**Background**

Data centres that run a 10U blade enclosure want more computing power in each rack. The enclosure takes eight blades and gives them power, air and network through a midplane. This product is a full-height blade server: a complete two-processor server that slides in from the cold aisle.

**Goals**

- Room for two 95 W processors (1366 lands), eighteen DDR3 modules of 133.35 mm, four 2.5 inch SAS drives 15 mm thick, and two add-in cards with places for two more.
- Three USB ports and a power button at the front.
- Blade and drives come out at the front without tools, each drive singly and with the blade running. The blade's side opens without tools.
- Plugging and unplugging the blade takes at most 100 N by hand. The midplane resists with up to 280 N, a drive's plug with 45 N.
- Mass at most 11 kg, so that one person can lift it.
- Processor case at most 85 °C. The processor needs a contact load of 130 to 270 N.

**Constraints**

- Blade 50 mm wide, and 385 mm high over its guide key. A soft radio seal may stand 1.5 mm proud on one side.
- The bay's roof has a 13.5 mm guide groove, centred 39.5 mm from the blade's other side. A slot for levering lies 8.6 mm from that side, its front edge 438 mm ahead of the connectors' mating plane. It may be entered to 2 mm above the 385 mm line.
- The midplane's guide blade, 9.6 mm thick, stands 23 mm ahead of the mating plane at mid-height.
- At most 560 mm from the mating plane to the foremost point, with the blade locked in its bay.
- Supply 12 V. Air 17 l/s, entering at 10 to 35 °C.
- Radio emission to EN 55032, class A.
- 30,000 blades a year. Chassis, mechanisms and heat sinks together cost at most 110 dollars.

## Design

**What the bay and the loads ask**

The processors take 190 W, the memory 72 W at 4 W a module, the drives 32 W at 8 W each, and the larger chips 40 W. With about 40 W lost in converters that makes 375 W, or 31 A at 12 V. In 17 l/s of air it gives a rise of 375 / (1.2 x 1005 x 0.017) = 18 K. The air is just enough, so it has to go where the heat is.

The 280 N at the midplane is nearly three times what a hand may give, so the blade needs a lever.

**Drives in front, air beneath them**

A drive is 69.85 mm wide and the blade 50 mm, so the drives' broad faces must lie parallel to the blade's side. Four in a column take most of the height. Two layers of two would leave 48 - 2 x 16.4 = 15 mm beside the carriers over half the height, and most of the air would take the other half. Two drives one behind the other would add about 100 mm to a blade that is already 504 mm long over its handle, and break the 560 mm limit.

The column wins. Its cage stands against the open side of the tray and leaves 27.6 mm beneath it over the full height. Air, handle linkage and control board share that space.

**Processors between the memory banks**

Nine sockets at 10.75 mm pitch take 92.4 mm, and a processor's sink 84.4 mm. Two of each add up to 354 mm on a board 374 mm high, so both processors fit side by side. One behind the other, the rear one would take in air already 10 K warmer (95 W into 8 l/s). Side by side, both get air that only the drives have warmed. The cards lie behind, next to the midplane.

**A tray of 1 mm steel**

The tray is a channel folded from 1.0 mm galvanised steel. The cover, the board's pan and the cage's floor and lid are of the same sheet. Together they have about 0.57 m², or 4.5 kg. At 1.5 mm they would add 2.2 kg to a blade of about 9 kg and use up the whole allowance. Aluminium would be lighter still, but the brief does not need that and the cost aim does not favour it. Pre-coated coil needs no finishing after stamping.

Two tongues at the rear of the tray reach about 5.5 mm past the connectors' faces. An acetal rail on the top wall runs in the roof's groove.

**Levering the blade home**

The simplest lever is a handle with its own toe. But a handle pinned near the top would turn 13 mm ahead of the tray's front edge and some 20 mm below the roof, and the roof's slot begins 25 mm behind that edge. Such a toe would rise about twice as far as it moves along, and the slot is not that high. So the claw gets its own pivot right under the slot, and a link joins it to the handle.

The claw meets the slot's edge about 17.5 mm above its pivot: 280 x 17.5 = 4900 N·mm, taken as 5 N·m. The link acts 18.5 mm from the claw's pivot, so it carries 270 N. On the handle's 28 mm crank that is 7.6 N·m, or 71 N at the middle of the grip and 43 N near its top. This is the closed end, where the ratio is worst for plugging. The handle swings 40 degrees and the claw 50.

Less than 76 mm above the handle's pin a push would pass 100 N. There a hollow box on the grip's moulding closes the opening, and a label marks the 107 mm of grip above it as the place to push.

A 3 mm steel plate carries both pivots, so the link's force stays out of the thin tray. A 2 mm cheek gives the handle's pin its second bearing. The claw is C45 and must be hardened, which the model does not call for yet, since it slides on the slot's edge and stops against a screw head. The handle is a zinc casting; a sprung button in its top hooks into the front plate.

**Swapping one drive at a time**

Each carrier is 76.2 mm high and runs in 76.6 mm between two dividers. Its zinc lever turns 58 degrees. Two toes enter a window in the divider and draw the drive home over the last 5 mm. The toes act about 8 mm from the pin and the finger about 45 mm, so 45 N at the plug takes about 8 N. Pulled open, the lever's heel bears on the bezel and pushes the drive out of its socket.

**Air through the fins, not round them**

Two moulded baffles hang in the cover, box in the memory banks and dam them at the rear. An estimated 8 l/s then pass the processors' fins, 6 the memory, and 3 leak by.

Each sink has a copper base and thin aluminium fins at 1.8 mm pitch. Four springs load it. Each gives 9.2 N/mm x 4.9 mm = 45 N, so the processor gets 180 N. The screws bottom on their shoulders, so the fitter cannot change this.

**Closing the front to radio**

The drive bays are the largest holes in the front. A 4 mm foam gasket under the cage's lid is squeezed to 2.6 mm on a spring-steel shield behind each carrier's nose, and the shield's fingers touch the cage's floor. Foam also seals the front plate against the tray, and the lid against the next blade.

**Processes at 30,000 a year**

- Sheet parts are stamped, the folded ones mostly in progressive dies. The chassis's folded parts share 1.0 mm sheet and, at their flanges, a 1 mm bend radius.
- Handle, release button and carrier levers are die-cast in zinc, with draft and cored slots. Only pin holes are drilled.
- Bezel, carriers, brackets, baffles and latches are moulded in PC-ABS V0 with walls near 2 mm. Windows over hooks and feet save slides.
- Small sinks are sawn from extrusions. Processor fins are stamped and zipped into stacks, then soldered on.
- Gaskets and insulator are cut on steel-rule dies.

Drives, memory, processors, sockets, connectors, screws, plain rivets, pins, spacers and the handle's label are bought.

**Order of assembly**

1. Press studs and standoffs into the tray. Rivet on the top rail, screw in the pivot plate with claw and link, then the control board.
2. Rivet in the front plate with bezel and frame. Fit handle, crank pin, cheek and handle pin, then the release button.
3. Stake the cage together and rivet it in.
4. Build the system board up on its pan, slide the pan onto its six studs and lock it with the sprung pin.
5. Plug in the backplane. Fit processors, sinks, memory and cards.
6. Slide in the drive carriers with their levers open, then close the cover.

**Check against the brief**

The model does not yet have three changes called for in this text: the claw is not yet hardened, the handle and its mountings are not yet strengthened to bear the blade's weight sideways, and its boards lack their fast lanes.

- Contents, USB ports and power button: met. Two card places stay free.
- Width: met, 50 mm over the sheet with a 1 mm foam strip proud. On a flat lid the cage's stake heads would stand 0.25 mm proud too, so the lid is sunk by 0.6 mm at the tabs of all dividers.
- Height: met, 385 mm. The closed claw reaches 1.3 mm higher, inside its slot.
- Depth: met, 504 mm from mating plane to closed handle.
- Guide groove and guide blade: met, with 0.25 and 0.2 mm of play a side.
- Supply and air: 31 A at 12 V and the flow of 17 l/s are to be tested.
- Mass: about 9 kg by adding up the pieces; to be weighed.
- Hand force: met before friction, and to be tested with it. On the lower third of the grip, less than 76 mm above the handle's pin, a push would pass 100 N, so the opening is closed there and the label asks for a push higher up. Even a hand 70 mm wide then has its middle 76 + 35 = 111 mm above the pin and needs 7.6 / 0.111 = 68 N, which leaves room for friction.
- Swapping and opening without tools: met. Pulling a drive from a running blade is to be tested.
- Contact load: met, 180 N where 130 to 270 N are asked for.
- Processor case: estimated at 73 °C with 35 °C inlet; to be tested.
- Radio emission: to be tested.
- Cost: not costed, so the aim of 110 dollars is not shown to be met. Chassis, mechanisms and heat sinks must be priced piece by piece before release. One thickness for the chassis's folded parts, pre-coated coil, rivets and staked tabs serve it.

Weak spots, of which I accept only the third:

- A side push of roughly 80 to 100 N at the top of the open handle would bend it for good, so the blade must be carried by its body. Someone will still lift it by the handle and could drop it, so before release the handle and all that holds it to the tray must be made to bear the blade's weight sideways, up to 11 x 9.81 = 108 N, with a margin for jerks. This need is missed: the section of the handle's arm, its pin and bearings, and the plates' hold on the thin tray still have to be worked out. It will cost some mass and is to be tested.
- The I/O hub is estimated at 86 to 90 °C and needs an early test. This stays open: the estimate must first be compared with the case temperature that the chip's maker permits, and if it is too high the hub needs a larger sink or more of the air.
- The control board sits under the riveted cage and is replaced with the chassis.
- The boards carry supply and management circuits only. Without fast lanes the blade cannot compute, so this need is missed; the lanes that join processors, memory, hub, drives, cards and midplane are still to be laid out.

design.py (build123d, millimetres) builds the pieces and their assembly, and ends with product, the parts list, where each made piece names the folder of its shop programs. Its other words: bodies: what moves as one, the first standing still; joins: how the copies of a body hold; joints: a tree, each at 0 in the pose drawn; stops: copies that meet at the end of a range; loops: pins that close a linkage; followers: pushed along until they touch; springs: their two ends; cables: drawn only; order: each copy with the way it comes from, and how far; show: about six seconds of the product at work; stands: false if it is held, hung or bolted down; mounted: what a wall, door or bench holds; part_of: the larger machine; limbs: a latch, tab or flap that bends as part of its piece; yearly: how many are made in a year; spec: the ratings, loads, sizes and flows of such a product; tools: tool points with their payload. Part 1 of 3:

FILE: design.py
"""x runs across the blade from the tray's floor, y from the front to the rear, z up."""
from math import cos, radians, sin, tan

from build123d import *


# Tray and cover
WIDTH, HEIGHT, T, BEND_R = 50, 382, 1, 1
MID = HEIGHT / 2
LID_X = WIDTH - T
TRAY_END, WALL_END, TONGUE_END = 458, 404, 469
SKIRT_END, SKIRT_H, SKIRT_NOTCHES = 96.5, 7.2, (19, 29, 43, 54, 68, 79)
RIVET_D, RIVET_HOLE, DIMPLE_D, DIMPLE_H = 2.5, 2.6, 6.5, 1.6  # sunk rivets
FLANGE_Z = T + DIMPLE_H
FRONT_RIVETS, CAGE_RIVETS = [(18, 9), (30.5, 9)], [(21, 35), (21, 88)]  # x, y
RAIL_X, RAIL_Y, RAIL_H = (33, 46), (70, 302), 3
RAIL_RIVETS = [(38.5, y) for y in (86, 186, 286)]
PEG_X, PEG_Y, PEG_D, PEG_H, COVER_SLIDE = 44.2, (152, 262, 388), 3.5, 1, 10.5
COVER_Y, COVER_FLANGE = (101.7, 456), (138, 400)
LAP_Y, LAP_Z, LAP_ANGLE = 97.5, (21, 172), 25  # the cover's lips under the cage's lid; z from the middle
TIES, TIE_SIZE, TIE_RISE = [(36.2, y) for y in (228, 352)], (9, 6), 25  # lances that hold the walls to the cover's flanges
PADDLE_Y, PADDLE_W, PADDLE_ROOT = (131, 197), 25, 160
LATCH_RIVETS = [(y, MID + z) for y in (146, 196) for z in (-22.7, 22.7)]
BAFFLES, BAFFLE_RIVETS = [(254, MID + z) for z in (-137, 137)], [(y, z) for y in (-76, 70) for z in (-33, 33)]
COVER_RIVETS = LATCH_RIVETS + [(y + dy, z + dz) for y, z in BAFFLES for dy, dz in BAFFLE_RIVETS]
COVER_LEAN = 3

# Drive cage
LID_END, CAGE_X, CAGE_FRONT = 101.5, 29.6, -5.8
BAY_Z = [MID + z for z in (-138.7, -56.1, 56.1, 138.7)]
BAY_HALF, DIVIDER_T = 38.7, 0.8
OUTER_Z = [z + (-1, 1)[i % 2] * BAY_HALF for i, z in enumerate(BAY_Z)]
INNER_Z = [z - (-1, 1)[i % 2] * BAY_HALF for i, z in enumerate(BAY_Z)]
OUTER_TABS, INNER_TABS, TAB_W = (17.5, 50.5, 91.5), (37.5, 73.5), 8
STAKE_W, STAKE_H = 1.8, 0.25
PAIR_Z, PAIR_HALF = [(BAY_Z[0] + BAY_Z[1]) / 2, (BAY_Z[2] + BAY_Z[3]) / 2], 80.2
PANELS, PANEL_SIZE, PANEL_R, PANEL_H = [(55, z + 4) for z in PAIR_Z], (79, 140), 4, 0.6
SEATS, SEAT_SIZE, SEAT_R = [(y, z) for y in OUTER_TABS for z in OUTER_Z], (8.6, 4), 1  # sunk as deep as the panels, for the outer dividers' stakes
LID_HOLES = [(y, z + dz) for z in PAIR_Z for ys, zs in (((29.7, 82.7), (-73, 84.7)), ((24.5, 86.3), (-9.8, 9.8))) for y in ys for dz in zs]
LID_TABS = [(12, 27.5), (38.5, 63.5), (76.5, 95)]
CATCH_X, CATCH_Y, CATCH_R = 46.5, (108.5, 113.5), 11
GUIDE_X, GUIDE_L, GUIDE_W, GUIDE_H = 44.1, 18, 3, 1.5  # bridges that guide the carriers
GUIDES = [(24, 1), (45, -1), (66, 1), (87, -1)]  # y, side

# Bezel and frame
FACE_Y, WALL, DRAFT = -9, 2, 0.6
PLATE_Y = FACE_Y + WALL
VENT_X, VENT_PITCH, VENT_H = (19, 25.5), 5.2, 4
VENT_Z = [z0 + i * VENT_PITCH for z0, n in ((16, 29), (188.4, 35)) for i in range(n)]
GRID = [(x, w, 188.4 + i * VENT_PITCH) for xs, w, rows in (((31, 37, 43), 4.8, range(4)), ((9.2, 14), 3.4, (1, 2))) for x in xs for i in rows]
PAD_Z = (MID - 97.5, MID, MID + 97.5)
SEAM_X, BAR_Y, LIP_Y = 26, -16.5, -25.5
LIP = [(FACE_Y, 0), (-21.5, 0.3), (LIP_Y, 2.8), (LIP_Y, 7), (FACE_Y, 11.5)]
LIP_CORE = [(FACE_Y, 1.9), (-21, 2.3), (-23.4, 3.8), (-23.4, 5.4), (FACE_Y, 9.4)]
FRAME_SCREWS, BAR_SCREWS = [(42, 7.4), (42, HEIGHT - 7.4)], [(7, 7.4), (16, 167)]  # x, z
FRAME_PEG = (47.25, MID)
USB_X, USB_Z, POWER, LAMP = 11.6, (89, 116, 137), (11.6, 154), (12.6, 102.5)
USB_LEGS, USB_LEG_D = [(0.8, -6.57), (0.8, 6.57)], 2.3  # USB type A: the shell's legs
POWER_D, POWER_TRAVEL = 11.6, 1.3
SEAM_Y, SEAM_Z = (0.5, 6.5), ((6, 144), (192, 372))  # where the front plate laps the tray's floor

# Handle and its linkage, as y, z
GRIP_Y, GRIP_BACK, GRIP_Z, HANDLE_W, FOOT_Z, FOOT_W = -41, -31, (200.5, 363), 13, (171, 180), 21
BADGE = (7.5, 11.2, 264, 279)  # x, z
PUSH_Z = (252, 359)  # where a hand may push; lower down it would need more than 100 N
PIVOT, CRANK, CRANK_R, SWING = (-13, 175.5), 28, 3.9, 40
CRANK_PIN = (PIVOT[0] + CRANK, PIVOT[1])
PIVOT_X, LINK_T, CHEEK_X, CHEEK_T, CRANK_X = 4, 3, 17, 2, (7.3, 16.7)
CLAW_X, LINK_X = PIVOT_X + LINK_T + 0.1, PIVOT_X + 2 * LINK_T + 0.2
CLAW, CLAW_ARM, CLAW_ANGLE, CLAW_SWING, CLAW_BACK = (28, 367), 21.5, 32, 50, 3.5
CLAW_PIN = (CLAW[0] - CLAW_ARM * cos(radians(CLAW_ANGLE)), CLAW[1] - CLAW_ARM * sin(radians(CLAW_ANGLE)))
STOP = tuple(Vector(CLAW) + Vector(CLAW_BACK + 2.8, 14).rotate(Axis.Z, -CLAW_SWING))[:2]
PIVOT_SCREWS, CHEEK_POSTS = [STOP, (24, 344)], [(10, 167), (30, 172), (27, 200)]  # the first screw's head stops the claw
SHOULDER_D, SHANK_D = 5, 4  # of the claw's rivets
RELEASE, RELEASE_X, RELEASE_TURN, HOOK_Z = (-18, 373.5), (3.6, 9.2), 11, 374.8
RELEASE_SPRING = (sum(RELEASE_X) / 2, -28.5, 365.3)
CRANK_SLOTS = [(CRANK_X[1] + 0.3, FOOT_Z[0] - 0.3, 189.6), (CHEEK_X + CHEEK_T + 0.4, FOOT_Z[0] - 0.3, 184.2)]  # to x; from z, to z
HOOK_X = (RELEASE_X[0] - 1.4, RELEASE_X[1] + 1.4)  # the window for the release button's hook

# Drives and carriers; z from the middle of a bay
DRIVE_T, DRIVE_L, DRIVE_W, DRIVE_X, DRIVE_Y = 15, 100.45, 69.85, 31, 10  # SFF-8201, 2.5 inch
DRIVE_END = DRIVE_Y + DRIVE_L
DRIVE_HOLES = [(DRIVE_X + 3, DRIVE_END - y) for y in (14, 90.6)]  # SFF-8201 side holes
PLUG_X, PLUG_Z = DRIVE_X + 3.5, -4.8  # SFF-8223, SFF-8482: left of the middle, seen from behind with the label up
CARRIER_X, CARRIER_HALF, CHEEK, NOSE_Y = (29.8, 46.2), 38.1, 1.8, (-9.5, 7)
CARRIER_MID = sum(CARRIER_X) / 2
LEVER, LEVER_SWING, BUTTON, BUTTON_TURN = (-5.3, -30.8), 58, (-3, 20), 12  # pivots
LEVER_VENTS = [(-14.5, -9.7), (-8.3, -1.7), (-0.3, 6.3), (7.7, 12.5)]
LEVER_BACK, CAM_Y, LEDGE, EJECT = -12.8, -3.7, (1, -29.25, -27.45), 5  # CAM_Y: the edge that the toes pull on; LEDGE: y, from z, to z
BUTTON_SPRING = (-11.2, 26)
PIPE_X, PIPE_Z, PIPE_T, PIPE_PEGS, RAIL_END = (38, 40.8), 35.85, 1.6, (45, 110), 116
LAMP_WINDOW = (31.8, 44.2, 33.9, 36.8)  # x, z
SHIELD_Y, SHIELD_T, SHIELD_R, GASKET_Y = NOSE_Y[1] + 0.05, 0.2, 0.8, (0.5, 7)

# Springs: wire, outer diameter, active coils, free and fitted length
SPRINGS = {"carrier": (0.45, 4, 9, 16.5, 10), "release": (0.45, 4, 5, 9.2, 6.7), "sink": (1, 7, 5, 17.4, 12.5)}
WIRE, COIL_R, COILS, COIL_PITCH, LEG, LEG_ANGLE = 0.5, 1.75, 7, 0.55, 8.5, 45  # the carrier lever's torsion spring

# Boards and what stands on them, as y, z
BOARD_X, BOARD_T, CARD_T = 6, 2.4, 1.6
TOP = BOARD_X + BOARD_T
BOARD_Y, BOARD_Z = (108, 460), (4, HEIGHT - 4)
CONTROL_X, CONTROL_SCREWS, CABLE_ENDS = 7, [(14, 81), (14, 103), (14, 146)], [(27, 120), (133, 140)]
BACKPLANE_Y, BACKPLANE_X, BACKPLANE_HALF, FINGER_X, FINGER_HALF = 119, (27, 46), 178.1, 12, 15.5
KEY_Z, KEY_W = 9, 2  # the notch in the backplane's tongue
LATCH_RIVET, LATCH_DEPTHS, WINDOW_X = (42, BACKPLANE_HALF - 8), (6, 9.4), 40.2
DIMM_Y, DIMM_L, DIMM_H, DIMM_T, DIMM_SEAT = 252.5, 133.35, 30, 1.27, 2.4  # JEDEC MO-269, 240 pins
DIMM_Z = [MID + s * (182.4 - i * 10.75) for s in (-1, 1) for i in range(9)]
CPU = [(251.5, MID + s * 43.6) for s in (-1, 1)]
CPU_TOP, BASE_T, FIN_H, FIN_T, FIN_PITCH = 16, 3, 28, 0.3, 1.8
FACING, CLIP_X = 0.1, CPU_TOP - 3.7  # what is ground off the sink's base, and the thermal pad fills
FINS = {"middle": (73, 31), "end": (51, 9)}  # length, plates
FIN_LOCK = 19
SINK_SCREWS = [(y, z) for y in (-33.5, 33.5) for z in (-37.5, 37.5)]
LOAD_SCREWS = [(y, z) for y in (-24, 24) for z in (-30.5, 30.5)]
BACKPLATE_T, LOAD_FOOT, CHIP_H = 3, 2.6, 2.4
PINCH = 0.04  # of a connector's contacts on what is plugged in
HUB, BRIDGE, RAID_CHIP, FABRIC_CHIP, NETWORK_CHIP, COIN = (376, 137), (350, 248), (391, 346), (411, 345.5), (424, 236), (399, 236)
SINKS = {"hub": (48, 66, 20, 18), "small": (22, 28, 8, 9), "blue": (34, 47, 8.5, 13)}  # length, width, height, fins
LOW_X, MEZZ_X, BRACE_X = TOP + 10, TOP + 25 + CARD_T, TOP + 15
BRACKET_Z, DECK_Y = (93.5, 288.5), (383, 427, 464)
BRACKET_FEET = [(420.5, -17), (420.5, 18)]
HINGE, LATCH_Y, LATCH_SWING, DECK_LIP = (MEZZ_X + 4.6, 433), 372, 100, 8  # x, y
CARD_PEGS, PEG_HOLE = [(y, s * z) for s in (1, -1) for y, z in ((390, 22), (425, 32.5))], 3.3  # z from the bracket's middle
MEZZ_SOCKETS, SOCKET_H = [(y, z + dz) for z in BRACKET_Z[::-1] for y, dz in ((408, 17.5), (377, -17.5))], 19.6
LOW_SOCKETS, LOW_SCREWS = [(418, 350), (428, 228)], [(376, 372), (441, 252), (418, 330), (388, 211)]  # the first two carry an upper card
MATE_Y = 463  # the face of every connector to the midplane
FABRIC_PLUGS = [(MATE_Y - 11, z) for z in (371, 241, 226)]
POWER_PLUGS = [(MATE_Y - 15, z + 22) for z in BRACKET_Z]
PLUNGER = (389, 46)
BRACE_SCREWS = [(166, 102.5), (235, 89.6)]  # z from the middle of the blade
BRACE_POSTS = [(y, MID + s * z) for s in (-1, 1) for y, z in BRACE_SCREWS]
STRIP_SCREWS, BLOCK_SCREWS = [(170, MID), (304, MID)], [(370, MID), (454.5, MID)]
BOARD_SCREWS = [(140, 12), (140, MID), (140, HEIGHT - 12), (345, HEIGHT - 12), (378, 14), (453, 12)]
FOOT_SCREWS = BLOCK_SCREWS + [(y, z + dz) for z in BRACKET_Z for y, dz in BRACKET_FEET]
BOARD_POSTS = BOARD_SCREWS + STRIP_SCREWS + FOOT_SCREWS + BRACE_POSTS + LOW_SCREWS
STUDS = [(y, z) for y in (160, 335, 440) for z in (40, HEIGHT - 80)]
SUPPORTS, SUPPORT_SIZE = [(y, MID + z) for z in (-139, 139) for y in (215, 290)], (8, 88)  # under the memory sockets
KEY_SLIDE, FILM_T, POST_D, POST_HOLE, M3_HOLE, BOARD_HOLE = 8, 0.5, 4.2, 4.1, 3.2, 3.5

CUT, KEEP = Mode.SUBTRACT, Mode.INTERSECT


def side(x):
    """Sketch plane in y, z; it looks toward +x."""
    return Plane.YZ.offset(x)


def front(y):
    """Sketch plane in x, z; it looks toward -y."""
    return Plane.XZ.offset(-y)


def level(z):
    """Sketch plane in x, y; it looks up."""
    return Plane.XY.offset(z)


def rect(u0, u1, v0, v1, r=0):
    return [(u0, v0, r), (u1, v0, r), (u1, v1, r), (u0, v1, r)]


def around(centre, du, dv, r=0):
    return rect(centre[0] - du / 2, centre[0] + du / 2, centre[1] - dv / 2, centre[1] + dv / 2, r)


def flipped(outline, about=MID):
    return [(u, 2 * about - v, *r) for u, v, *r in reversed(outline)]


def both(half, about=MID):
    return half + flipped(half, about)


def profile(outline):
    """A face through corners (u, v) or (u, v, radius)."""
    shape = Face(Wire.make_polygon([corner[:2] for corner in outline]))
    for r in {c[2] for c in outline if len(c) > 2 and c[2]}:
        spots = [Vector(c[:2]) for c in outline if c[2:] == (r,)]
        shape = shape.fillet_2d(r, [v for v in shape.vertices() if any((Vector(v) - s).length < 1e-6 for s in spots)])
    return shape if shape.normal_at().Z > 0 else -shape


def pad(plane, depth, *outlines, draft=0, mode=Mode.ADD):
    """Sketches outlines on a plane and extrudes them; draft narrows them on the way."""
    way, bodies = plane.z_dir * (1 if depth > 0 else -1), []
    for outline in outlines:
        body = Solid.extrude(plane * profile(outline), way * abs(depth))
        walls = [f for f in body.faces() if abs(f.normal_at().dot(way)) < 0.5]
        bodies.append(body.draft(walls, Plane(plane.origin, z_dir=way), draft) if draft else body)
    add(bodies, mode=mode)


def rounds(plane, depth, d, centres, draft=0, mode=Mode.ADD):
    """Round bosses or, with mode=CUT, holes."""
    way, r = plane.z_dir * (1 if depth > 0 else -1), d / 2
    feet = [Plane(plane.from_local_coords(tuple(c)), z_dir=way) for c in centres]
    tip = r - abs(depth) * tan(radians(draft))
    add([Solid.make_cone(r, tip, abs(depth), f) if draft else Solid.make_cylinder(r, abs(depth), f) for f in feet], mode=mode)


def holes(plane, depth, d, centres, draft=0):
    rounds(plane, depth, d, centres, draft, CUT)


def folded(plane, depth, path, t=T, r=BEND_R):
    """Sheet bent along the middle line path, and extruded."""
    with BuildSketch(plane) as section:
        with BuildLine():
            FilletPolyline(*path, radius=r + t / 2)
        trace(line_width=t)
    extrude(section.sketch, abs(depth), plane.z_dir * (1 if depth > 0 else -1))


def dimples(plane, way, centres):
    """Sunk rivet seats in sheet whose outer face is the plane."""
    for skin, mode in ((T, Mode.ADD), (0, CUT)):
        rounds(plane.offset(way * skin), way * DIMPLE_H, DIMPLE_D + 2 * DIMPLE_H, centres, 45, mode)
    holes(plane, way * 3, RIVET_HOLE, centres)


WALLS = ((level(0), 1), (level(HEIGHT), -1))


# Sheet metal

def make_tray(forms=True):
    with BuildPart() as tray:
        folded(front(0), -TONGUE_END, both([(LID_X, T / 2), (T / 2, T / 2)]))
        pad(level(0), HEIGHT, [(-1, TRAY_END), (3.5, TRAY_END), (3.5, 440, 3), (33, 440, 2), (33, 460, 2), (40, TONGUE_END + 0.9, 1.5), (45, 460, 2),
                               (45, WALL_END + 8, 2), (LID_X + 2, WALL_END - 4), (LID_X + 2, TONGUE_END + 2), (-1, TONGUE_END + 2)], mode=CUT)
        # The bottom wall turns up beside the cage's lid
        pad(level(0), T, rect(47, WIDTH, 0, SKIRT_END + 2), mode=CUT)
        folded(front(0), -SKIRT_END, [(46, T / 2), (LID_X + T / 2, T / 2), (LID_X + T / 2, SKIRT_H)])
        pad(level(0), 3, *[around((49, y), 4, 2) for y in SKIRT_NOTCHES], mode=CUT)
        # Hooked notches for the cover's pegs
        h = PEG_D / 2 + 0.3
        hook = [(-h, -h, 1.5), (h, -h, 1.5), (h, COVER_SLIDE - h, 1), (7, COVER_SLIDE - h), (7, COVER_SLIDE + 2 * h), (-h, COVER_SLIDE + h, 1.5)]
        pad(level(0), HEIGHT, *[[(PEG_X + u, y + v, *r) for u, v, *r in hook] for y in PEG_Y], mode=CUT)
        for (wall, way), (ahead, behind) in zip(WALLS, (LATCH_DEPTHS[::-1], LATCH_DEPTHS)):  # backplane latch windows
            seat = BACKPLANE_Y + CARD_T * (way < 0)
            pad(wall, way * T, rect(35, WINDOW_X + 0.4, seat - ahead - 0.4, seat + behind + 0.4, 0.3), mode=CUT)
        pad(level(HEIGHT), -T, rect(CLAW_X - 0.5, CLAW_X + LINK_T + 0.5, CLAW[0] - 5, CLAW[0] + 17, 0.6), mode=CUT)  # claw slot
        holes(level(HEIGHT), -T, RIVET_HOLE, RAIL_RIVETS)
        holes(side(0), T, POST_HOLE, PIVOT_SCREWS + CHEEK_POSTS + CONTROL_SCREWS + STUDS)
        holes(side(0), T, 4.4, [PLUNGER])
        for wall, way in WALLS if forms else ():
            dimples(wall, way, FRONT_RIVETS + CAGE_RIVETS)
            (length, width), z = TIE_SIZE, wall.origin.Z + way * T / 2
            for x, y in TIES:
                pad(wall, way * T, rect(x, x + length, y - width / 2, y + width / 2), mode=CUT)
                tip = x + length * cos(radians(TIE_RISE)), z + way * length * sin(radians(TIE_RISE))
                folded(front(y + width / 2), width, [(x - 1, z), (x, z), tip], r=0.1)
    return tray.part


def make_cover(forms=True):
    edge = T + 0.1
    with BuildPart() as cover:
        folded(front(COVER_FLANGE[0]), COVER_FLANGE[0] - COVER_FLANGE[1], both([(41, edge + T / 2), (LID_X + T / 2, edge + T / 2)]))
        z = edge + T + BEND_R
        pad(side(LID_X), T, rect(*COVER_Y, z, HEIGHT - z, 1))
        knee, run, lag = COVER_Y[0] + 3, T / tan(radians(LAP_ANGLE)), T * tan(radians(LAP_ANGLE / 2))
        joggle = [(LID_X, knee + 3), (WIDTH, knee + 3), (WIDTH, knee, BEND_R + T), (LID_X, knee - run, BEND_R), (LID_X, LAP_Y), (LID_X - T, LAP_Y),
                  (LID_X - T, knee - run + lag, BEND_R + T), (LID_X, knee + lag, BEND_R)]
        pad(side(LID_X), T, rect(0, knee + 2, MID - LAP_Z[1] - 1.5, MID + LAP_Z[1] + 1.5, 0.6), mode=CUT)
        for way in (-1, 1):
            pad(level(MID + way * LAP_Z[0]), way * (LAP_Z[1] - LAP_Z[0]), joggle)
        pad(side(LID_X), T, rect(COVER_Y[0] + 2.5, knee + 3, MID - LAP_Z[0] + 1.5, MID + LAP_Z[0] - 1.5, 0.6))
        pad(side(LID_X), T, rect(*PADDLE_Y, MID - PADDLE_W / 2, MID + PADDLE_W / 2, 1.5), mode=CUT)
        if forms:
            dimples(side(WIDTH), -1, COVER_RIVETS)
            for wall, way in WALLS:  # pegs, drawn out as collars
                rounds(wall.offset(way * edge), -way * PEG_H, PEG_D, [(PEG_X, y) for y in PEG_Y])
                holes(wall, way * 3, PEG_D - T, [(PEG_X, y) for y in PEG_Y])
    return cover.part


TAB_SLOTS = [around((y, z), TAB_W + 0.3, 1) for ys, zs in ((OUTER_TABS, OUTER_Z), (INNER_TABS, INNER_Z)) for y in ys for z in zs]

def make_cage_lid(forms=True):
    tab_z, x = HEIGHT - T - 0.1, LID_X + T / 2
    with BuildPart() as lid:
        pad(side(LID_X), T, rect(0, LID_END, SKIRT_H + 0.2, HEIGHT, 0.6))
        pad(side(LID_X), T, *[rect(a - 1.5, b + 1.5, tab_z - 3, HEIGHT) for a, b in LID_TABS], mode=CUT)
        for a, b in LID_TABS:
            folded(front(a), a - b, [(x, tab_z - 3), (x, tab_z - T / 2), (43.5, tab_z - T / 2)])
        # Joggled tongue, in whose window the cover's latch catches
        drop = LID_X - CATCH_X
        folded(level(MID - CATCH_R), 2 * CATCH_R, [(x, LID_END - 1), (x, LID_END + 0.7), (x - drop, LID_END + 0.7 + drop), (x - drop, 118)])
        with BuildSketch(side(CATCH_X)):
            add(profile(rect(107, 119, MID - CATCH_R, MID + CATCH_R)))
            with Locations((106.9, MID)):
                Circle(CATCH_R - 0.01, mode=CUT)
            add(profile(rect(*CATCH_Y, MID - 4, MID + 4, 0.6)))
        extrude(amount=T, mode=CUT)
        for skin, mode in ((LID_X, Mode.ADD), (WIDTH, CUT)) if forms else ():
            for centres, size, r in ((PANELS, PANEL_SIZE, PANEL_R), (SEATS, SEAT_SIZE, SEAT_R)):
                pad(side(skin), -PANEL_H, *[around(c, *(s + 2 * PANEL_H for s in size), r + PANEL_H) for c in centres], draft=45, mode=mode)
        pad(side(WIDTH), -2, *TAB_SLOTS, mode=CUT)
        holes(side(WIDTH), -2, 4.5, LID_HOLES)
    return lid.part


def make_cage_floor():
    z = FLANGE_Z + T / 2
    with BuildPart() as floor:
        folded(front(22), 22 - LID_END, both([(15, z), (CAGE_X - T / 2, z)]))
        pad(side(CAGE_X), -T, rect(CAGE_FRONT + 2.5, 25, 7, HEIGHT - 7, 1))
        pad(side(CAGE_X), -T, *[rect(PLATE_Y + 0.2, 0, z - PAIR_HALF + 0.7, z + PAIR_HALF - 0.7, 0.6) for z in PAIR_Z])  # these lie on the front plate
        pad(side(CAGE_X), -T, *TAB_SLOTS, mode=CUT)
        holes(level(0), HEIGHT, RIVET_HOLE, CAGE_RIVETS)
    return floor.part

def make_divider(inner, forms=True, staked=True):
    """A bay's wall: split tabs for lid and floor, a window for the lever's toes, guide bridges, and a slot for the backplane."""
    top, tabs = LID_X - PANEL_H, INNER_TABS if inner else OUTER_TABS
    stop, back, (seat, edge) = BACKPLANE_Y - 0.1, BACKPLANE_Y + CARD_T + 0.1, BACKPLANE_X
    high = edge if inner else 35.8  # the outer one passes under the backplane's latch
    tail = [(CAGE_X, 103, 1), (22, 103, 1), (22, 127, 1), (high, 127, 1), (high, back + 0.8), (high - 1.5, back), (seat, back), (seat, stop),
            (high - 1.5, stop), (high, stop - 0.8), *([] if inner else [(high, 112, 1), (edge, 112, 1)])]
    spare = 0 if staked else STAKE_H * STAKE_W / DIVIDER_T
    first, *prongs, last = [y + dy for y in tabs for dy in (-2.3, 2.3)]  # the end prongs are staked
    with BuildPart() as divider:
        pad(level(-DIVIDER_T / 2), DIVIDER_T, [(CAGE_X, CAGE_FRONT, 0.5), *tail, (edge, LAP_Y - 0.7, 0.5), (top, LAP_Y - 0.7, 0.5), (top, 2, 0.5),
                                               (47.6, 0, 0.5), (47.6, CAGE_FRONT, 0.5)])
        pad(level(-DIVIDER_T / 2), DIVIDER_T, *[rect(CAGE_X - T - more, top + T + more, y - 1.7, y + 1.7)
                                                for ys, more in ((prongs, 0), ((first, last), spare)) for y in ys])
        pad(level(-1), 2, rect(31.4, 44.6, CAM_Y, 4, 0.5), mode=CUT)
        for y, way in GUIDES if forms else ():
            for lift, ends, mode in ((DIVIDER_T / 2, GUIDE_L / 2, Mode.ADD), (-DIVIDER_T / 2, GUIDE_L / 2 - DIVIDER_T * tan(radians(22.5)), CUT)):
                crest = ends - GUIDE_H
                pad(side(GUIDE_X - GUIDE_W / 2), GUIDE_W, [(y + u, way * (lift + v))
                                                           for u, v in ((-ends, 0), (ends, 0), (crest, GUIDE_H), (-crest, GUIDE_H))], mode=mode)
        for x, way in ((top + T, 1), (CAGE_X - T, -1)) if staked else ():
            pad(side(x), way * STAKE_H, *[around((y, 0), 3.4, STAKE_W) for y in (first, last)])
    return divider.part


def make_outer_divider(**how):
    return make_divider(False, **how)


def make_inner_divider(**how):
    return make_divider(True, **how)


def make_front_plate():
    z, edge, x, y = FLANGE_Z + T / 2, FLANGE_Z + T + BEND_R, 2.4, PLATE_Y + T / 2
    with BuildPart() as plate:
        folded(side(14), 22.5, both([(15, z), (y, z)]))
        pad(front(PLATE_Y), -T, rect(x + 3, WIDTH - x, edge, HEIGHT - edge, 0.6), rect(x, x + 5, SEAM_Z[0][1] + 1.5, CRANK_SLOTS[0][1], 0.6))
        for z0, z1 in SEAM_Z:
            folded(level(z0), z1 - z0, [(x + 4, y), (x + T / 2, y), (x + T / 2, SEAM_Y[1])])
        pad(front(PLATE_Y), -T, *[rect(CAGE_X - T, WIDTH, c - PAIR_HALF, c + PAIR_HALF, 0.5) for c in PAIR_Z],
            *[rect(0, *slot) for slot in CRANK_SLOTS], rect(0, HOOK_X[1], HOOK_Z, HEIGHT),
            *[rect(*VENT_X, z - VENT_H / 2, z + VENT_H / 2, 0.5) for z in VENT_Z if abs(z - POWER[1]) > 7],
            *[around((x, z), w, VENT_H, 0.5) for x, w, z in GRID], *[around((USB_X, z), 6.4, 13.8, 0.5) for z in USB_Z], mode=CUT)
        holes(front(PLATE_Y), -T, POWER_D + 2.6, [POWER])
        holes(front(PLATE_Y), -T, 2.4, FRAME_SCREWS + BAR_SCREWS + [LAMP])
        holes(level(0), HEIGHT, RIVET_HOLE, FRONT_RIVETS)
    return plate.part


def bearing_plate(x, t, outline, screws, drilled):
    """A plate with a tongue, in whose eye the handle's pin turns."""
    y, z = PIVOT
    with BuildPart() as plate:
        pad(side(x), t, [(y, z - 3.7), (-4, z - 3.7, 3), (3, 162.5, 3), *outline, (0.8, 204, 3), (-3.5, 185, 3), (y - 1.8, z + 3.2)])
        rounds(side(x), t, 7.4, [PIVOT])
        holes(side(x), t, M3_HOLE, screws)
        if drilled:
            holes(side(x), t, 3.05, [PIVOT])
    return plate.part


def make_pivot_plate(drilled=True):
    """Carries the pivots of both handle and claw, so that the link's force passes the tray by."""
    outline = [(38, 164, 3), (42, 350, 3), (48, 366, 3), (48, 376, 3), (20, 376, 5), (16, 350, 3), (16, 213, 3)]
    with BuildPart() as plate:
        add(bearing_plate(PIVOT_X, LINK_T, outline, PIVOT_SCREWS + CHEEK_POSTS, drilled))
        holes(side(PIVOT_X), LINK_T, SHANK_D + 0.1, [CLAW])
    return plate.part


def make_pivot_cheek(drilled=True):
    """The handle's second bearing; it also shuts in the crank's pin."""
    return bearing_plate(CHEEK_X, CHEEK_T, [(35, 166, 3), (32, 205, 3)], CHEEK_POSTS, drilled)


def make_link():
    with BuildPart() as link:
        with BuildSketch(side(LINK_X)):
            SlotArc(Edge.make_line(CRANK_PIN, CLAW_PIN), 11.5)
        extrude(amount=LINK_T)
        holes(side(LINK_X), LINK_T, M3_HOLE, [CRANK_PIN])
        holes(side(LINK_X), LINK_T, SHOULDER_D + 0.2, [CLAW_PIN])
    return link.part


def make_claw():
    """Its tip is undercut, so that it pulls on the enclosure's slot without wedging the blade down."""
    y, z = CLAW
    with BuildPart() as claw:
        pad(side(CLAW_X), LINK_T, [(y + u, z + v, r) for u, v, r in ((-26.5, -9.5, 5.5), (-20, -19.5, 5.5), (7, -3.5, 5.5), (7, 5, 4), (CLAW_BACK, 9, 4),
                                                                     (CLAW_BACK, 19.3, 1), (-4, 19.3, 1), (-1.3, 13, 4), (-2.5, 8, 4), (-6.5, 3.8, 4))])
        holes(side(CLAW_X), LINK_T, SHOULDER_D + 0.2, [CLAW])
        holes(side(CLAW_X), LINK_T, SHANK_D + 0.1, [CLAW_PIN])
    return claw.part


def rivet_profile(staked=True):
    """As r, z: the shank is set in one plate, and the next turns on the shoulder."""
    shank, shoulder, play, tail, cap = SHANK_D / 2, SHOULDER_D / 2, LINK_T + 0.2, 3, 1.2
    end = -LINK_T - cap * (1 if staked else (tail / shank) ** 2)
    foot = [(tail, end), (tail, -LINK_T), (shank, -LINK_T)] if staked else [(shank, end)]
    return [(0, end), *foot, (shank, 0), (shoulder, 0), (shoulder, play), (4, play), (4, play + cap), (0, play + cap)]


def make_shoulder_rivet(staked=True):
    with BuildPart() as rivet:
        with BuildSketch(Plane.XZ):
            add(profile(rivet_profile(staked)))
        revolve(axis=Axis.Z)
    return rivet.part


def make_pan():
    with BuildPart() as pan:
        pad(side(T), T, rect(BOARD_Y[0], BOARD_Y[1], *BOARD_Z, 3))
        pad(side(T), T, *[rect(y - KEY_SLIDE, y + 2.65, z - 2.65, z + 2.65, 2.6) for y, z in STUDS], mode=CUT)
        holes(side(T), T, 9, [(y - KEY_SLIDE, z) for y, z in STUDS])
        holes(side(T), T, POST_HOLE, BOARD_POSTS)
        holes(side(T), T, 4.4, [PLUNGER])
    return pan.part


def make_insulator():
    with BuildPart() as film:
        pad(side(2 * T), FILM_T, rect(BOARD_Y[0], BOARD_Y[1] - 14, *BOARD_Z, 3))
        pad(side(2 * T), FILM_T, *[rect(y - KEY_SLIDE - 5, y + 5, z - 5, z + 5, 4) for y, z in STUDS], mode=CUT)
        pad(side(2 * T), FILM_T, *[around(c, *(s + 1 for s in SUPPORT_SIZE), 1) for c in SUPPORTS], mode=CUT)
        holes(side(2 * T), FILM_T, 6, BOARD_POSTS + [PLUNGER])
    return film.part


def make_strip(x, t, outline):
    with BuildPart() as strip:
        pad(side(x), t, outline)
    return strip.part


def make_shield_strip():
    return make_strip(WIDTH, 1, rect(2, 12.5, 6, HEIGHT - 5, 0.5))


def make_seam_gasket():
    return make_strip(T, 2, rect(*SEAM_Y, SEAM_Z[0][0], SEAM_Z[1][1]))


def make_bay_gasket():
    """Under the cage's lid: it earths a drive on its way in, and then lies on the carrier's shield."""
    return make_strip(LID_X - 4, 4, rect(*GASKET_Y, -37.5, 37.5))


def make_board_support():
    return make_strip(2 * T, BOARD_X - 2 * T, around((0, 0), *SUPPORT_SIZE))


def make_board_brace():
    z = BRACE_SCREWS[1][1]
    with BuildPart() as brace:
        pad(side(-T / 2), T, [(159, 22, 1), (165, 22, 1), (165, 82, 2), (170, z - 3.2, 2), (239, z - 3.2, 3), (239, z + 3.2, 3), (171.5, z + 3.2, 1),
                              (171.5, 119, 2), (165, 123, 2), (165, 178, 1), (159, 178, 1)])
        holes(side(-T / 2), T, M3_HOLE, BRACE_SCREWS)
    return brace.part


def make_centre_brace():
    with BuildPart() as strip:
        pad(side(TOP), T, rect(STRIP_SCREWS[0][0], STRIP_SCREWS[1][0], MID - 2, MID + 2))
        rounds(side(TOP), T, 8, STRIP_SCREWS)
        holes(side(TOP), T, M3_HOLE, STRIP_SCREWS)
    return strip.part


# Bezel and handle

def make_bezel():
    slots = [z for i in range(67) if all(abs((z := MID + (i - 33) * VENT_PITCH) - p) > 6.5 for p in PAD_Z)]
    with BuildPart() as bezel:
        pad(front(0), -FACE_Y, rect(0, WIDTH, 0, HEIGHT, 1), draft=DRAFT)
        pad(front(0), -PLATE_Y, rect(WALL, WIDTH - WALL, WALL, HEIGHT - WALL), draft=DRAFT, mode=CUT)
        pad(front(FACE_Y), -WALL, *[rect(CAGE_X - 0.1, 46.5, z - 38.4, z + 38.4) for z in BAY_Z],
            *[rect(*VENT_X, z - VENT_H / 2, z + VENT_H / 2) for z in VENT_Z], *[around((x, z), w, VENT_H) for x, w, z in GRID],
            *[around((USB_X, z), 6.6, 14) for z in USB_Z], *[rect(3.4, *slot) for slot in CRANK_SLOTS],
            rect(*HOOK_X, HOOK_Z - 2, HEIGHT - WALL - 0.2), around(FRAME_PEG, 1.5, 21), mode=CUT)
        holes(front(FACE_Y), -WALL, POWER_D + 0.4, [POWER])
        holes(front(FACE_Y), -WALL, 2.4, FRAME_SCREWS + BAR_SCREWS + [LAMP])
        pad(side(WIDTH), -2.2, *[rect(PLATE_Y + 0.3, -1.5, z - VENT_H / 2, z + VENT_H / 2) for z in slots], mode=CUT)
        holes(side(WIDTH), -2.2, 2, [(-4.5, z) for z in PAD_Z])
    return bezel.part


def lip(x0, x1, turn=list, core=None):
    """The wedge that juts out at the frame's top and bottom, cored from behind."""
    with BuildPart() as wedge:
        pad(side(x0), x1 - x0, turn(LIP))
        pad(front(FACE_Y), 20, rect(x0, x1, -5, HEIGHT + 5), draft=DRAFT, mode=KEEP)
    with BuildPart() as room:
        pad(side(x0), x1 - x0, turn(LIP_CORE))
        pad(front(FACE_Y), 20, rect(*(core or (x0 + WALL, x1 - WALL)), -5, HEIGHT + 5), draft=2, mode=KEEP)
    return wedge.part, room.part


def frame_bar(x0, x1, outline, lips, screws):
    """A bar with gussets, its lips and their screw bosses."""
    with BuildPart() as frame:
        pad(side(x0), x1 - x0, outline)
        pad(front(FACE_Y), 20, rect(x0, x1, -5, HEIGHT + 5), draft=DRAFT, mode=KEEP)
        for wedge, room in lips:
            add(wedge)
            add(room, mode=CUT)
        for wedge, room in lips:
            add(room & Compound([Solid.make_cone(2.3, 2.5, 15, front(FACE_Y).shift_origin((x, FACE_Y, z))) for x, z in screws]))
        holes(front(FACE_Y), 5.8, 1.8, screws)
    return frame.part


GUSSET = [*LIP[:4], (BAR_Y, 20)]


def make_frame():
    with BuildPart() as frame:
        add(frame_bar(46.6, WIDTH, both(GUSSET), [lip(SEAM_X + 0.2, WIDTH, turn) for turn in (list, flipped)], FRAME_SCREWS))
        pad(front(FACE_Y), -1.8, around(FRAME_PEG, 1.2, 20))
        pad(level(HEIGHT), -10, [(SEAM_X, LIP_Y + 4), (SEAM_X, LIP_Y), (SEAM_X + 1.5, LIP_Y)], mode=CUT)  # leads the handle in
    return frame.part


def make_lower_bar():
    cap = FOOT_Z[0] - 0.9
    with BuildPart() as bar:
        add(frame_bar(0, 4.4, [*GUSSET, (BAR_Y, cap - 1), (FACE_Y, cap - 0.9)], [lip(0, SEAM_X - 0.2)], BAR_SCREWS[:1]))
        pad(front(FACE_Y), FACE_Y - BAR_Y, rect(0, FOOT_W, 164, cap), draft=DRAFT)
        pad(front(FACE_Y), 5.5, rect(1.5, 13, 165.8, cap - 1.8), rect(1.5, 2.9, 11.6, 166), draft=DRAFT, mode=CUT)
        holes(front(FACE_Y), 5.8, 1.8, BAR_SCREWS[1:])
    return bar.part


def bevel(back=0):
    """The slanted face along the handle's loop."""
    rows = [(-16, FOOT_Z[0], 5.5), (GRIP_Y, GRIP_Z[0], 5.5), (GRIP_Y, GRIP_Z[1], 5.5), (-22, 381.6, 13.5)]
    corners = [[(x - 1, y + back - 0.9, z), (x + 12, y + back + 10.8, z), (x + 12, y + back - 0.9, z)] for y, z, x in rows]
    return Solid.make_loft([Wire.make_polygon(c) for c in corners], ruled=True)


def release_fork():
    """The room in the handle's top for the release button, with its stop and spring seat."""
    floor, top = 366.5, HEIGHT + 25
    with BuildPart() as fork:
        pad(side(0), HANDLE_W, [(-42, floor), (-14, floor), (-13.5, HOOK_Z + 0.1), (-8, HOOK_Z + 0.1), (-8, top), (-42, top)])
        pad(level(floor), top - floor, rect(RELEASE_X[0] - 0.2, RELEASE_X[1] + 0.2, -50, 0), draft=-1.5, mode=KEEP)
        rounds(level(floor), RELEASE_SPRING[2] - floor, 4.4, [RELEASE_SPRING[:2]])
    return fork.part


def make_handle(drilled=True):
    back, (y, z), (low, high) = FACE_Y - 0.3, PIVOT, FOOT_Z
    heel = [(back, high), (back, low + 2.8), (-11.6, low), (-16, low + 0.1)]
    with BuildPart() as channel:
        pad(side(0), HANDLE_W, [(FACE_Y, 204), (GRIP_Y + 2.4, 205), (GRIP_Y + 2.4, 360), (FACE_Y, 361)])
        pad(front(FACE_Y), 35, rect(2.3, HANDLE_W - 2.3, 0, HEIGHT), draft=2, mode=KEEP)
        fillet(channel.edges().sort_by(Axis.Y)[:4].filter_by(Axis.Z), 0.8)
        add(bevel(3), mode=CUT)
    with BuildPart() as handle:
        pad(side(0), HANDLE_W, [*heel, (GRIP_Y, GRIP_Z[0]), (GRIP_Y, GRIP_Z[1]), (-22, 381.6), (FACE_Y, HEIGHT), (FACE_Y, 370.7), (-20, 370.3),
                                (GRIP_BACK, 361), (GRIP_BACK, 203), (-19, 184)])
        pad(side(0), 11, [(back, high), (-13.5, 183.5), (-29.5, 202.7), (GRIP_BACK, 203), (-25, 186)])  # gusset behind the arm
        pad(front(FACE_Y), 35, rect(0, HANDLE_W, 0, HEIGHT + 5), draft=1, mode=KEEP)
        add(bevel(), mode=CUT)
        add(channel.part, mode=CUT)
        # Feet, in line with the frame's lip and the lower bar's cap
        wedge, room = lip(11, SEAM_X - 0.2, flipped, (14.5, SEAM_X - 2.2))
        add(wedge)
        add(room, mode=CUT)
        with BuildPart(mode=Mode.ADD):
            pad(side(7), FOOT_W - 7, [*heel, (-18.6, low + 3), (-18.6, high - 0.2)])
            pad(front(back), 10, rect(7, FOOT_W, 0, HEIGHT), draft=1, mode=KEEP)
        # Slots for the cheek and the pivot plate, whose slot runs on up the arm as its core, and the forked crank
        with BuildPart(mode=CUT):
            pad(side(0), FOOT_W, [(FACE_Y, low - 1), (-13.5, low - 1), (y - 4.1, z - 1.6), (y - 4.4, z + 2.5), (-37, 202), (-37.1, 206), (FACE_Y, 206)])
            pad(front(FACE_Y), 30, *[rect(x - 0.3, x + t + 0.3, 0, HEIGHT) for x, t in ((PIVOT_X, LINK_T), (CHEEK_X, CHEEK_T))], draft=1.2, mode=KEEP)
        tip, r = CRANK_PIN[0] + CRANK_R, CRANK_R - 0.1
        with BuildPart():
            pad(side(0), FOOT_W, [(-11.6, z - 4.3), (tip, z - r - 0.05, r), (tip, z + r - 0.25, r - 0.3), (-11.6, z + 6.4)])
            pad(front(-11.6), -35, rect(*CRANK_X, 0, HEIGHT), draft=0.5, mode=KEEP)
        pad(front(tip), tip + 12, rect(LINK_X - 0.55, LINK_X + LINK_T + 0.55, low - 2, high + 5), draft=1, mode=CUT)
        with BuildPart(mode=CUT):  # seat of the model's badge
            pad(front(GRIP_Y), -7, rect(*BADGE), draft=2)
            add(bevel(0.5), mode=KEEP)
        add(release_fork(), mode=CUT)
        if drilled:
            holes(side(0), FOOT_W, 3, [PIVOT])
            holes(side(0), 13.2, 2, [RELEASE])
            holes(side(0), FOOT_W, 3.05, [CRANK_PIN])
    return handle.part


def make_grip():
    low, high = 204, 359
    with BuildPart() as grip:
        pad(front(GRIP_BACK), -1.2, rect(1, HANDLE_W - 1, low, high, 1))
        pad(front(GRIP_BACK + 1.2), -0.8, *[rect(1.4, HANDLE_W - 1.4, z, z + 1.4) for z in range(PUSH_Z[0] + 2, high - 2, 3)], draft=10)
        pad(front(GRIP_BACK), 2, rect(3.3, 4.5, low + 3, high - 1))  # locating rib
        with BuildPart():  # a box, open toward the bezel, that closes the handle's opening below the place to push
            pad(side(0), HANDLE_W, [(-30.4, 205.2), (-10, 184), (-10, high), (-30.4, high)])
            pad(front(GRIP_BACK), -22, rect(1, HANDLE_W - 1, 0, PUSH_Z[0]), draft=DRAFT, mode=KEEP)
        with BuildPart(mode=CUT):
            pad(side(0), HANDLE_W, [(-29.6, 207), (FACE_Y, 185.6), (FACE_Y, high), (-29.6, high)])
            pad(front(FACE_Y), 21, rect(2.8, HANDLE_W - 2.8, 0, PUSH_Z[0] - 1.8), draft=DRAFT, mode=KEEP)
    return grip.part

def make_release_button():
    y, z = RELEASE
    mid, catch = RELEASE_SPRING[0], PLATE_Y + T + 0.4
    outline = [(-35.5, 369.8), (-32, 369.8), (-31.2, 372), (-23, 372), (y - 1.5, z - 2.8), (y + 1.5, z - 2.8), (y + 3.6, HOOK_Z + 0.2),
               (catch, HOOK_Z + 0.2), (catch, HOOK_Z - 1.4), (catch + 0.7, HOOK_Z - 1.4), (catch + 3.4, 375.8), (catch + 3.4, 376.4),
               (-10, 377.6), (-13, 377.8), (-15, 381.3), (-29, 381.3), (-33, 379)]
    with BuildPart() as button:
        for way in (-1, 1):
            pad(side(mid), way * (RELEASE_X[1] - mid), outline, draft=1.5)
        rounds(level(372.3), -1.8, 2.8, [RELEASE_SPRING[:2]], draft=5)
        holes(side(0), HANDLE_W, 2.15, [RELEASE])
    return button.part


def make_power_button():
    r = POWER_D / 2
    with BuildPart() as button:
        with BuildSketch(Plane.XZ):
            add(profile([(0, 3.2), (2.2, 3), (3, 2.4), (4.4, 2.4), (5, 3), (r - 0.05, 3), (r, 0), (r + 0.9, 0), (r + 0.9, -1), (r - 1.3, -1),
                         (r - 1.4, 1), (1.3, 1), (1.2, -3), (0, -3)]))
        revolve(axis=Axis.Z)
    return button.part


def make_top_rail():
    (x0, x1), (y0, y1) = RAIL_X, RAIL_Y
    with BuildPart() as rail:
        pad(level(HEIGHT), RAIL_H, [(x0, y0, 1), (x1, y0, 1), (x1, y1 - 4, 2), (x1 - 3, y1, 1), (x0 + 3, y1, 1), (x0, y1 - 4, 2)], draft=2)
        holes(level(HEIGHT + RAIL_H), -1.6, 5.4, RAIL_RIVETS)
        holes(level(HEIGHT), RAIL_H, RIVET_HOLE, RAIL_RIVETS)
        pad(level(HEIGHT), RAIL_H, *[around(p, RIVET_HOLE, RIVET_HOLE + 1, 1.25) for p in RAIL_RIVETS[::2]], mode=CUT)  # room to grow warm
    return rail.part

def make_cover_latch():
    (y0, y1), w, seat = PADDLE_Y, PADDLE_W / 2 - 0.4, LID_X - DIMPLE_H
    with BuildPart() as latch:
        pad(side(seat - WALL), WALL, both([(y1 - 2.4, MID - w + WALL), (PADDLE_ROOT, MID - w + WALL), (PADDLE_ROOT, MID - w - 3, 1), (y0 + 4, MID - w - 3, 1),
                                           (y0 + 4, MID - 28, 3), (y1 + 6, MID - 28, 3)]))
        pad(side(seat), 1, *[rect(PADDLE_ROOT, y1 - 1, MID + s * (w - WALL), MID + s * (w - 0.1)) for s in (-1, 1)])  # the paddle springs ahead of these
        holes(side(seat), -WALL, RIVET_HOLE, LATCH_RIVETS)
        with BuildPart():
            pad(level(MID - w), 2 * w, [(seat - WALL, y1 - 0.4), (WIDTH, y1 - 0.5), (WIDTH, y0 + 0.5), (46.2, y0 + 0.4), (46.2, 108), (44.2, 108),
                                        (44.2, y0 + 2.4), (48, y0 + 2.5), (48, y1 - 2.5), (seat - WALL, y1 - 2.4)])
            pad(side(44.2), 6, rect(100, 200, MID - w, MID + w), draft=1, mode=KEEP)
        pad(level(MID - 3.6), 7.2, [(46.2, CATCH_Y[0] + 0.6), (48.3, CATCH_Y[1] - 1.2), (48.3, CATCH_Y[1] - 0.5),
                                    (46.2, CATCH_Y[1] - 0.5)])  # barb
        holes(side(WIDTH), -0.9, 17, [(y0 + 11, MID)], draft=70)  # finger dish
    return latch.part


def make_baffle():
    """Hangs in the cover and boxes a bank of memory in, so that most of the air has to pass the processors' fins."""
    under, half, start, end = LID_X - DIMPLE_H - WALL, 50.6, -11, 76.7
    with BuildPart() as baffle:
        pad(side(under), WALL, [(-82, -half, 4), (end, -half), (end, half), (-82, half, 4)])
        pad(side(under), -4, *[around((y, 0), 1.2, 96) for y in (-60, 0)], draft=1)
        pad(side(under), TOP + 2 - under, both([(end - WALL, WALL - half), (start, WALL - half), (start, -half), (end, -half)], 0), draft=0.5)
        pad(side(TOP), 6.6, rect(end - 3, end + 1, WALL + 1 - half, half - WALL - 1), draft=1, mode=CUT)  # the memory's air leaves here
        pad(side(TOP), 27, *[around((end - 1, z), 5, 3.4) for z in (-32, -11, 11, 32)], draft=0.5, mode=CUT)
        pad(side(under + WALL), DIMPLE_H - 0.1, around((end - 16, 0), 1.2, 2 * half - 1), draft=1)  # shuts the gap under the cover
        rounds(side(under + WALL), 1.2, 11.5, BAFFLE_RIVETS, draft=2)  # cups for the cover's rivet seats
        holes(side(under + WALL), 1.2, DIMPLE_D + 0.2, BAFFLE_RIVETS, draft=-45)
        holes(side(under), WALL, RIVET_HOLE, BAFFLE_RIVETS)
    return baffle.part


# Drive carrier

def make_carrier():
    (x0, x1), (y0, y1), h, wall = CARRIER_X, NOSE_Y, CARRIER_HALF, NOSE_Y[1] - 1.5
    inner, cap, rail = DRIVE_W / 2 + 0.04, 32.05, GUIDE_X - GUIDE_W / 2 - 0.3
    outline = [(RAIL_END, -h + 0.5), (RAIL_END - 4, -h), (y0, -h, 4), (y0, cap - 0.1), (-12.5, cap), (-12.5, h - 1), (-11.5, h), (RAIL_END - 4, h),
               (RAIL_END, h - 0.5), (RAIL_END, inner), (y1, inner), (y1, -inner), (RAIL_END, -inner)]
    room = lambda z0, z1: rect(x0 + CHEEK, x1 - CHEEK, z0, z1)
    with BuildPart() as carrier:
        pad(side(x0), x1 - x0, outline, draft=0.5)
        pad(level(-h), 2 * h, [(rail, RAIL_END), (rail, 10), (x1 + 1, 9.9), (x1 + 1, RAIL_END)], mode=CUT)  # rails pass under the guides
        pad(level(-inner), 2 * inner, [(x1, y1), (x1, y1 - 0.7), (x1 - 0.7, y1)], mode=CUT)  # for the shield's bend
        pad(front(-13), -13 - wall, room(-h - 1, LEDGE[1]), room(LEDGE[2], 15.2), room(16.7, cap + 0.05), draft=0.5, mode=CUT)
        pad(front(-13), -13 - LEDGE[0], room(LEDGE[1] - 1, LEDGE[2] + 1), draft=0.5, mode=CUT)
        pad(front(wall - 0.1), -2, *[rect(33, 43, *z) for z in LEVER_VENTS], mode=CUT)
        # The light pipe's window, and its rebate and peg holes in the upper rail
        pad(front(-13), -13.2 - y1, rect(*LAMP_WINDOW), draft=0.3, mode=CUT)
        pad(side(x1), PIPE_X[0] - PIPE_T / 2 - 0.1 - x1, rect(y1, RAIL_END + 1, inner - 1, PIPE_Z + PIPE_T / 2 + 0.15), draft=0.5, mode=CUT)
        holes(level(h), -2, PIPE_T + 0.2, [(sum(PIPE_X) / 2, y) for y in PIPE_PEGS])
        y, z = BUTTON_SPRING  # spring post
        seat = y + SPRINGS["carrier"][4]
        rounds(front(seat), seat - wall - 0.5, 4.2, [(CARRIER_MID, z)], draft=-0.6)
        rounds(front(seat), 2, 2.8, [(CARRIER_MID, z)], draft=5)
        holes(side(x0), x1 - x0, 1.98, [LEVER, BUTTON])
        for way in (-1, 1):
            holes(level(way * h), -way * 3.4, 3.3, DRIVE_HOLES)
            holes(level(way * h), -way * 1.8, 6.9, DRIVE_HOLES, draft=45)
    return carrier.part


def make_light_pipe():
    """Two rods lead the backplane's lamps to the carrier's window; they lie pegged in the rail, and the drive shuts them in."""
    r, middle, flat = PIPE_T / 2, sum(PIPE_X) / 2, level(PIPE_Z - PIPE_T / 2)
    with BuildPart() as pipe:
        for x, head in zip(PIPE_X, (CARRIER_MID - 3.3, CARRIER_MID + 3.3)):
            pad(flat, PIPE_T, [(head - 2.4, -12.3), (head + 2.4, -12.3), (head + 2.4, -10), (x + r, 6), (x + r, RAIL_END), (x - r, RAIL_END),
                               (x - r, 6), (head - 2.4, -10)])
        pad(flat, PIPE_T, *[around((middle, y), PIPE_T, 2) for y in (8, *PIPE_PEGS)])
        rounds(flat, PIPE_T + 1, PIPE_T, [(middle, y) for y in PIPE_PEGS])
    return pipe.part


def make_carrier_shield():
    """Closes the bay behind the carrier's nose: a flange under the bay's gasket, and fingers between the cage's floor and the drive."""
    t, half, y = SHIELD_T, DRIVE_W / 2 - 0.3, SHIELD_Y + SHIELD_T / 2
    top, root, tab = CARRIER_X[1] + t / 2, DRIVE_X - 0.3, half - 2
    with BuildPart() as shield:
        folded(level(-half), 2 * half, [(top, GASKET_Y[0] + 1), (top, y), (root + 1.5, y)], t, SHIELD_R)
        for i in range(-5, 6):
            folded(level(i * 6 - 1.75), 3.5, [(root + 2, y), (root, y), (CAGE_X + t / 2 - 0.02, 13), (DRIVE_X + 0.1, 19)], t, SHIELD_R)
        for way in (-1, 1):  # these tabs stand on the drive
            pad(front(y + 1), 2, rect(35, 41, way * (tab - 1.5), way * DRIVE_W), mode=CUT)
            folded(side(36), 4, [(y, way * (tab - 2)), (y, way * tab), (DRIVE_Y, way * tab)], t, 1.5 * SHIELD_R)
        holes(front(y + 1), 2, 4.4, [(CARRIER_MID + x, i * 5.6 - 1) for x in (-2.5, 3) for i in range(-2, 3)])
    return shield.part


def make_lever_spring():
    """About the lever's pin: one leg on the lever's back, the other on the carrier's ledge."""
    length, c, s = (COILS + LEG_ANGLE / 180) * COIL_PITCH, cos(radians(LEG_ANGLE)), sin(radians(LEG_ANGLE))
    with BuildPart() as spring:
        rounds(side(-(length + WIRE) / 2), length + WIRE, 2 * COIL_R + WIRE + 0.04, [(0, 0)])
        for way in (-1, 1):
            rounds(Plane((way * (length / 2 - 0.02), way * COIL_R * s, -COIL_R * c), z_dir=(0, way * c, s)), LEG, WIRE, [(0, 0)])
        holes(side(-length), 2 * length, 2 * COIL_R - WIRE - 0.04, [(0, 0)])
    return spring.part


def ears(plane, depth, outline):
    """A pair of ears just inside the carrier's cheeks, drafted toward the rear."""
    x0, x1 = CARRIER_X[0] + CHEEK + 0.35, CARRIER_X[1] - CHEEK - 0.35
    with BuildPart() as pair:
        pad(side(x0), x1 - x0, outline)
        pad(plane, depth, rect(x0, x0 + 2, -50, 50), rect(x1 - 2, x1, -50, 50), draft=1, mode=KEEP)
    return pair.part


def make_carrier_lever(drilled=True):
    """Its toes draw the drive home by the divider's window, and its heel pushes it out by the bezel."""
    back, (y, z), pull = LEVER_BACK, LEVER, CAM_Y + 0.05 - LEVER[0]
    outline = [(-14.2, z - 3.95), (-15.2, z - 3), (-15.2, -16.5), (-13.4, -14.7), (-13.4, 12.7), (-15.2, 14.5), (-15.2, 17), (-14, 18.1), (-9.6, 18.2),
               (-9.6, -14.7), (back, -18.5), (back, z - 4)]
    toe = [(-3, -6.4), (1.4, -7), (pull, -7.9), (1.45, -8.8), (0.7, -10.3), (1.9, -10.5), (6, -7), (3.5, -3), (3, 1.5)]  # from the pivot
    with BuildPart() as lever:
        pad(side(30.4), 15.2, outline)
        pad(side(34.4), 7.2, [(-14.2, z - 3.9), (-13.3, z - 5.8), (back, z - 6.2), (back, z - 3.9)])  # heel
        pad(front(-9.6), 6, rect(30.4, 45.6, -50, 50), draft=2, mode=KEEP)
        pad(front(-15.2), -6, *[rect(33, 43, *span) for span in LEVER_VENTS], draft=1.5, mode=CUT)
        pad(front(-15.2), -0.3, rect(33, 43, -33, -20, 1), mode=CUT)  # label seat
        pad(side(34.5), 7, [(-11, 18), (-11, 21.8), (-10.4, 21.8), (-9.6, 20.6), (-9.6, 18)])  # lip behind the button
        add(ears(front(back), -14, [(back, z - 4), *[(y + u, z + v) for u, v in toe], (-10, -15), (back, -15)]))
        if drilled:
            holes(side(30), 16, 2.1, [LEVER])
    return lever.part
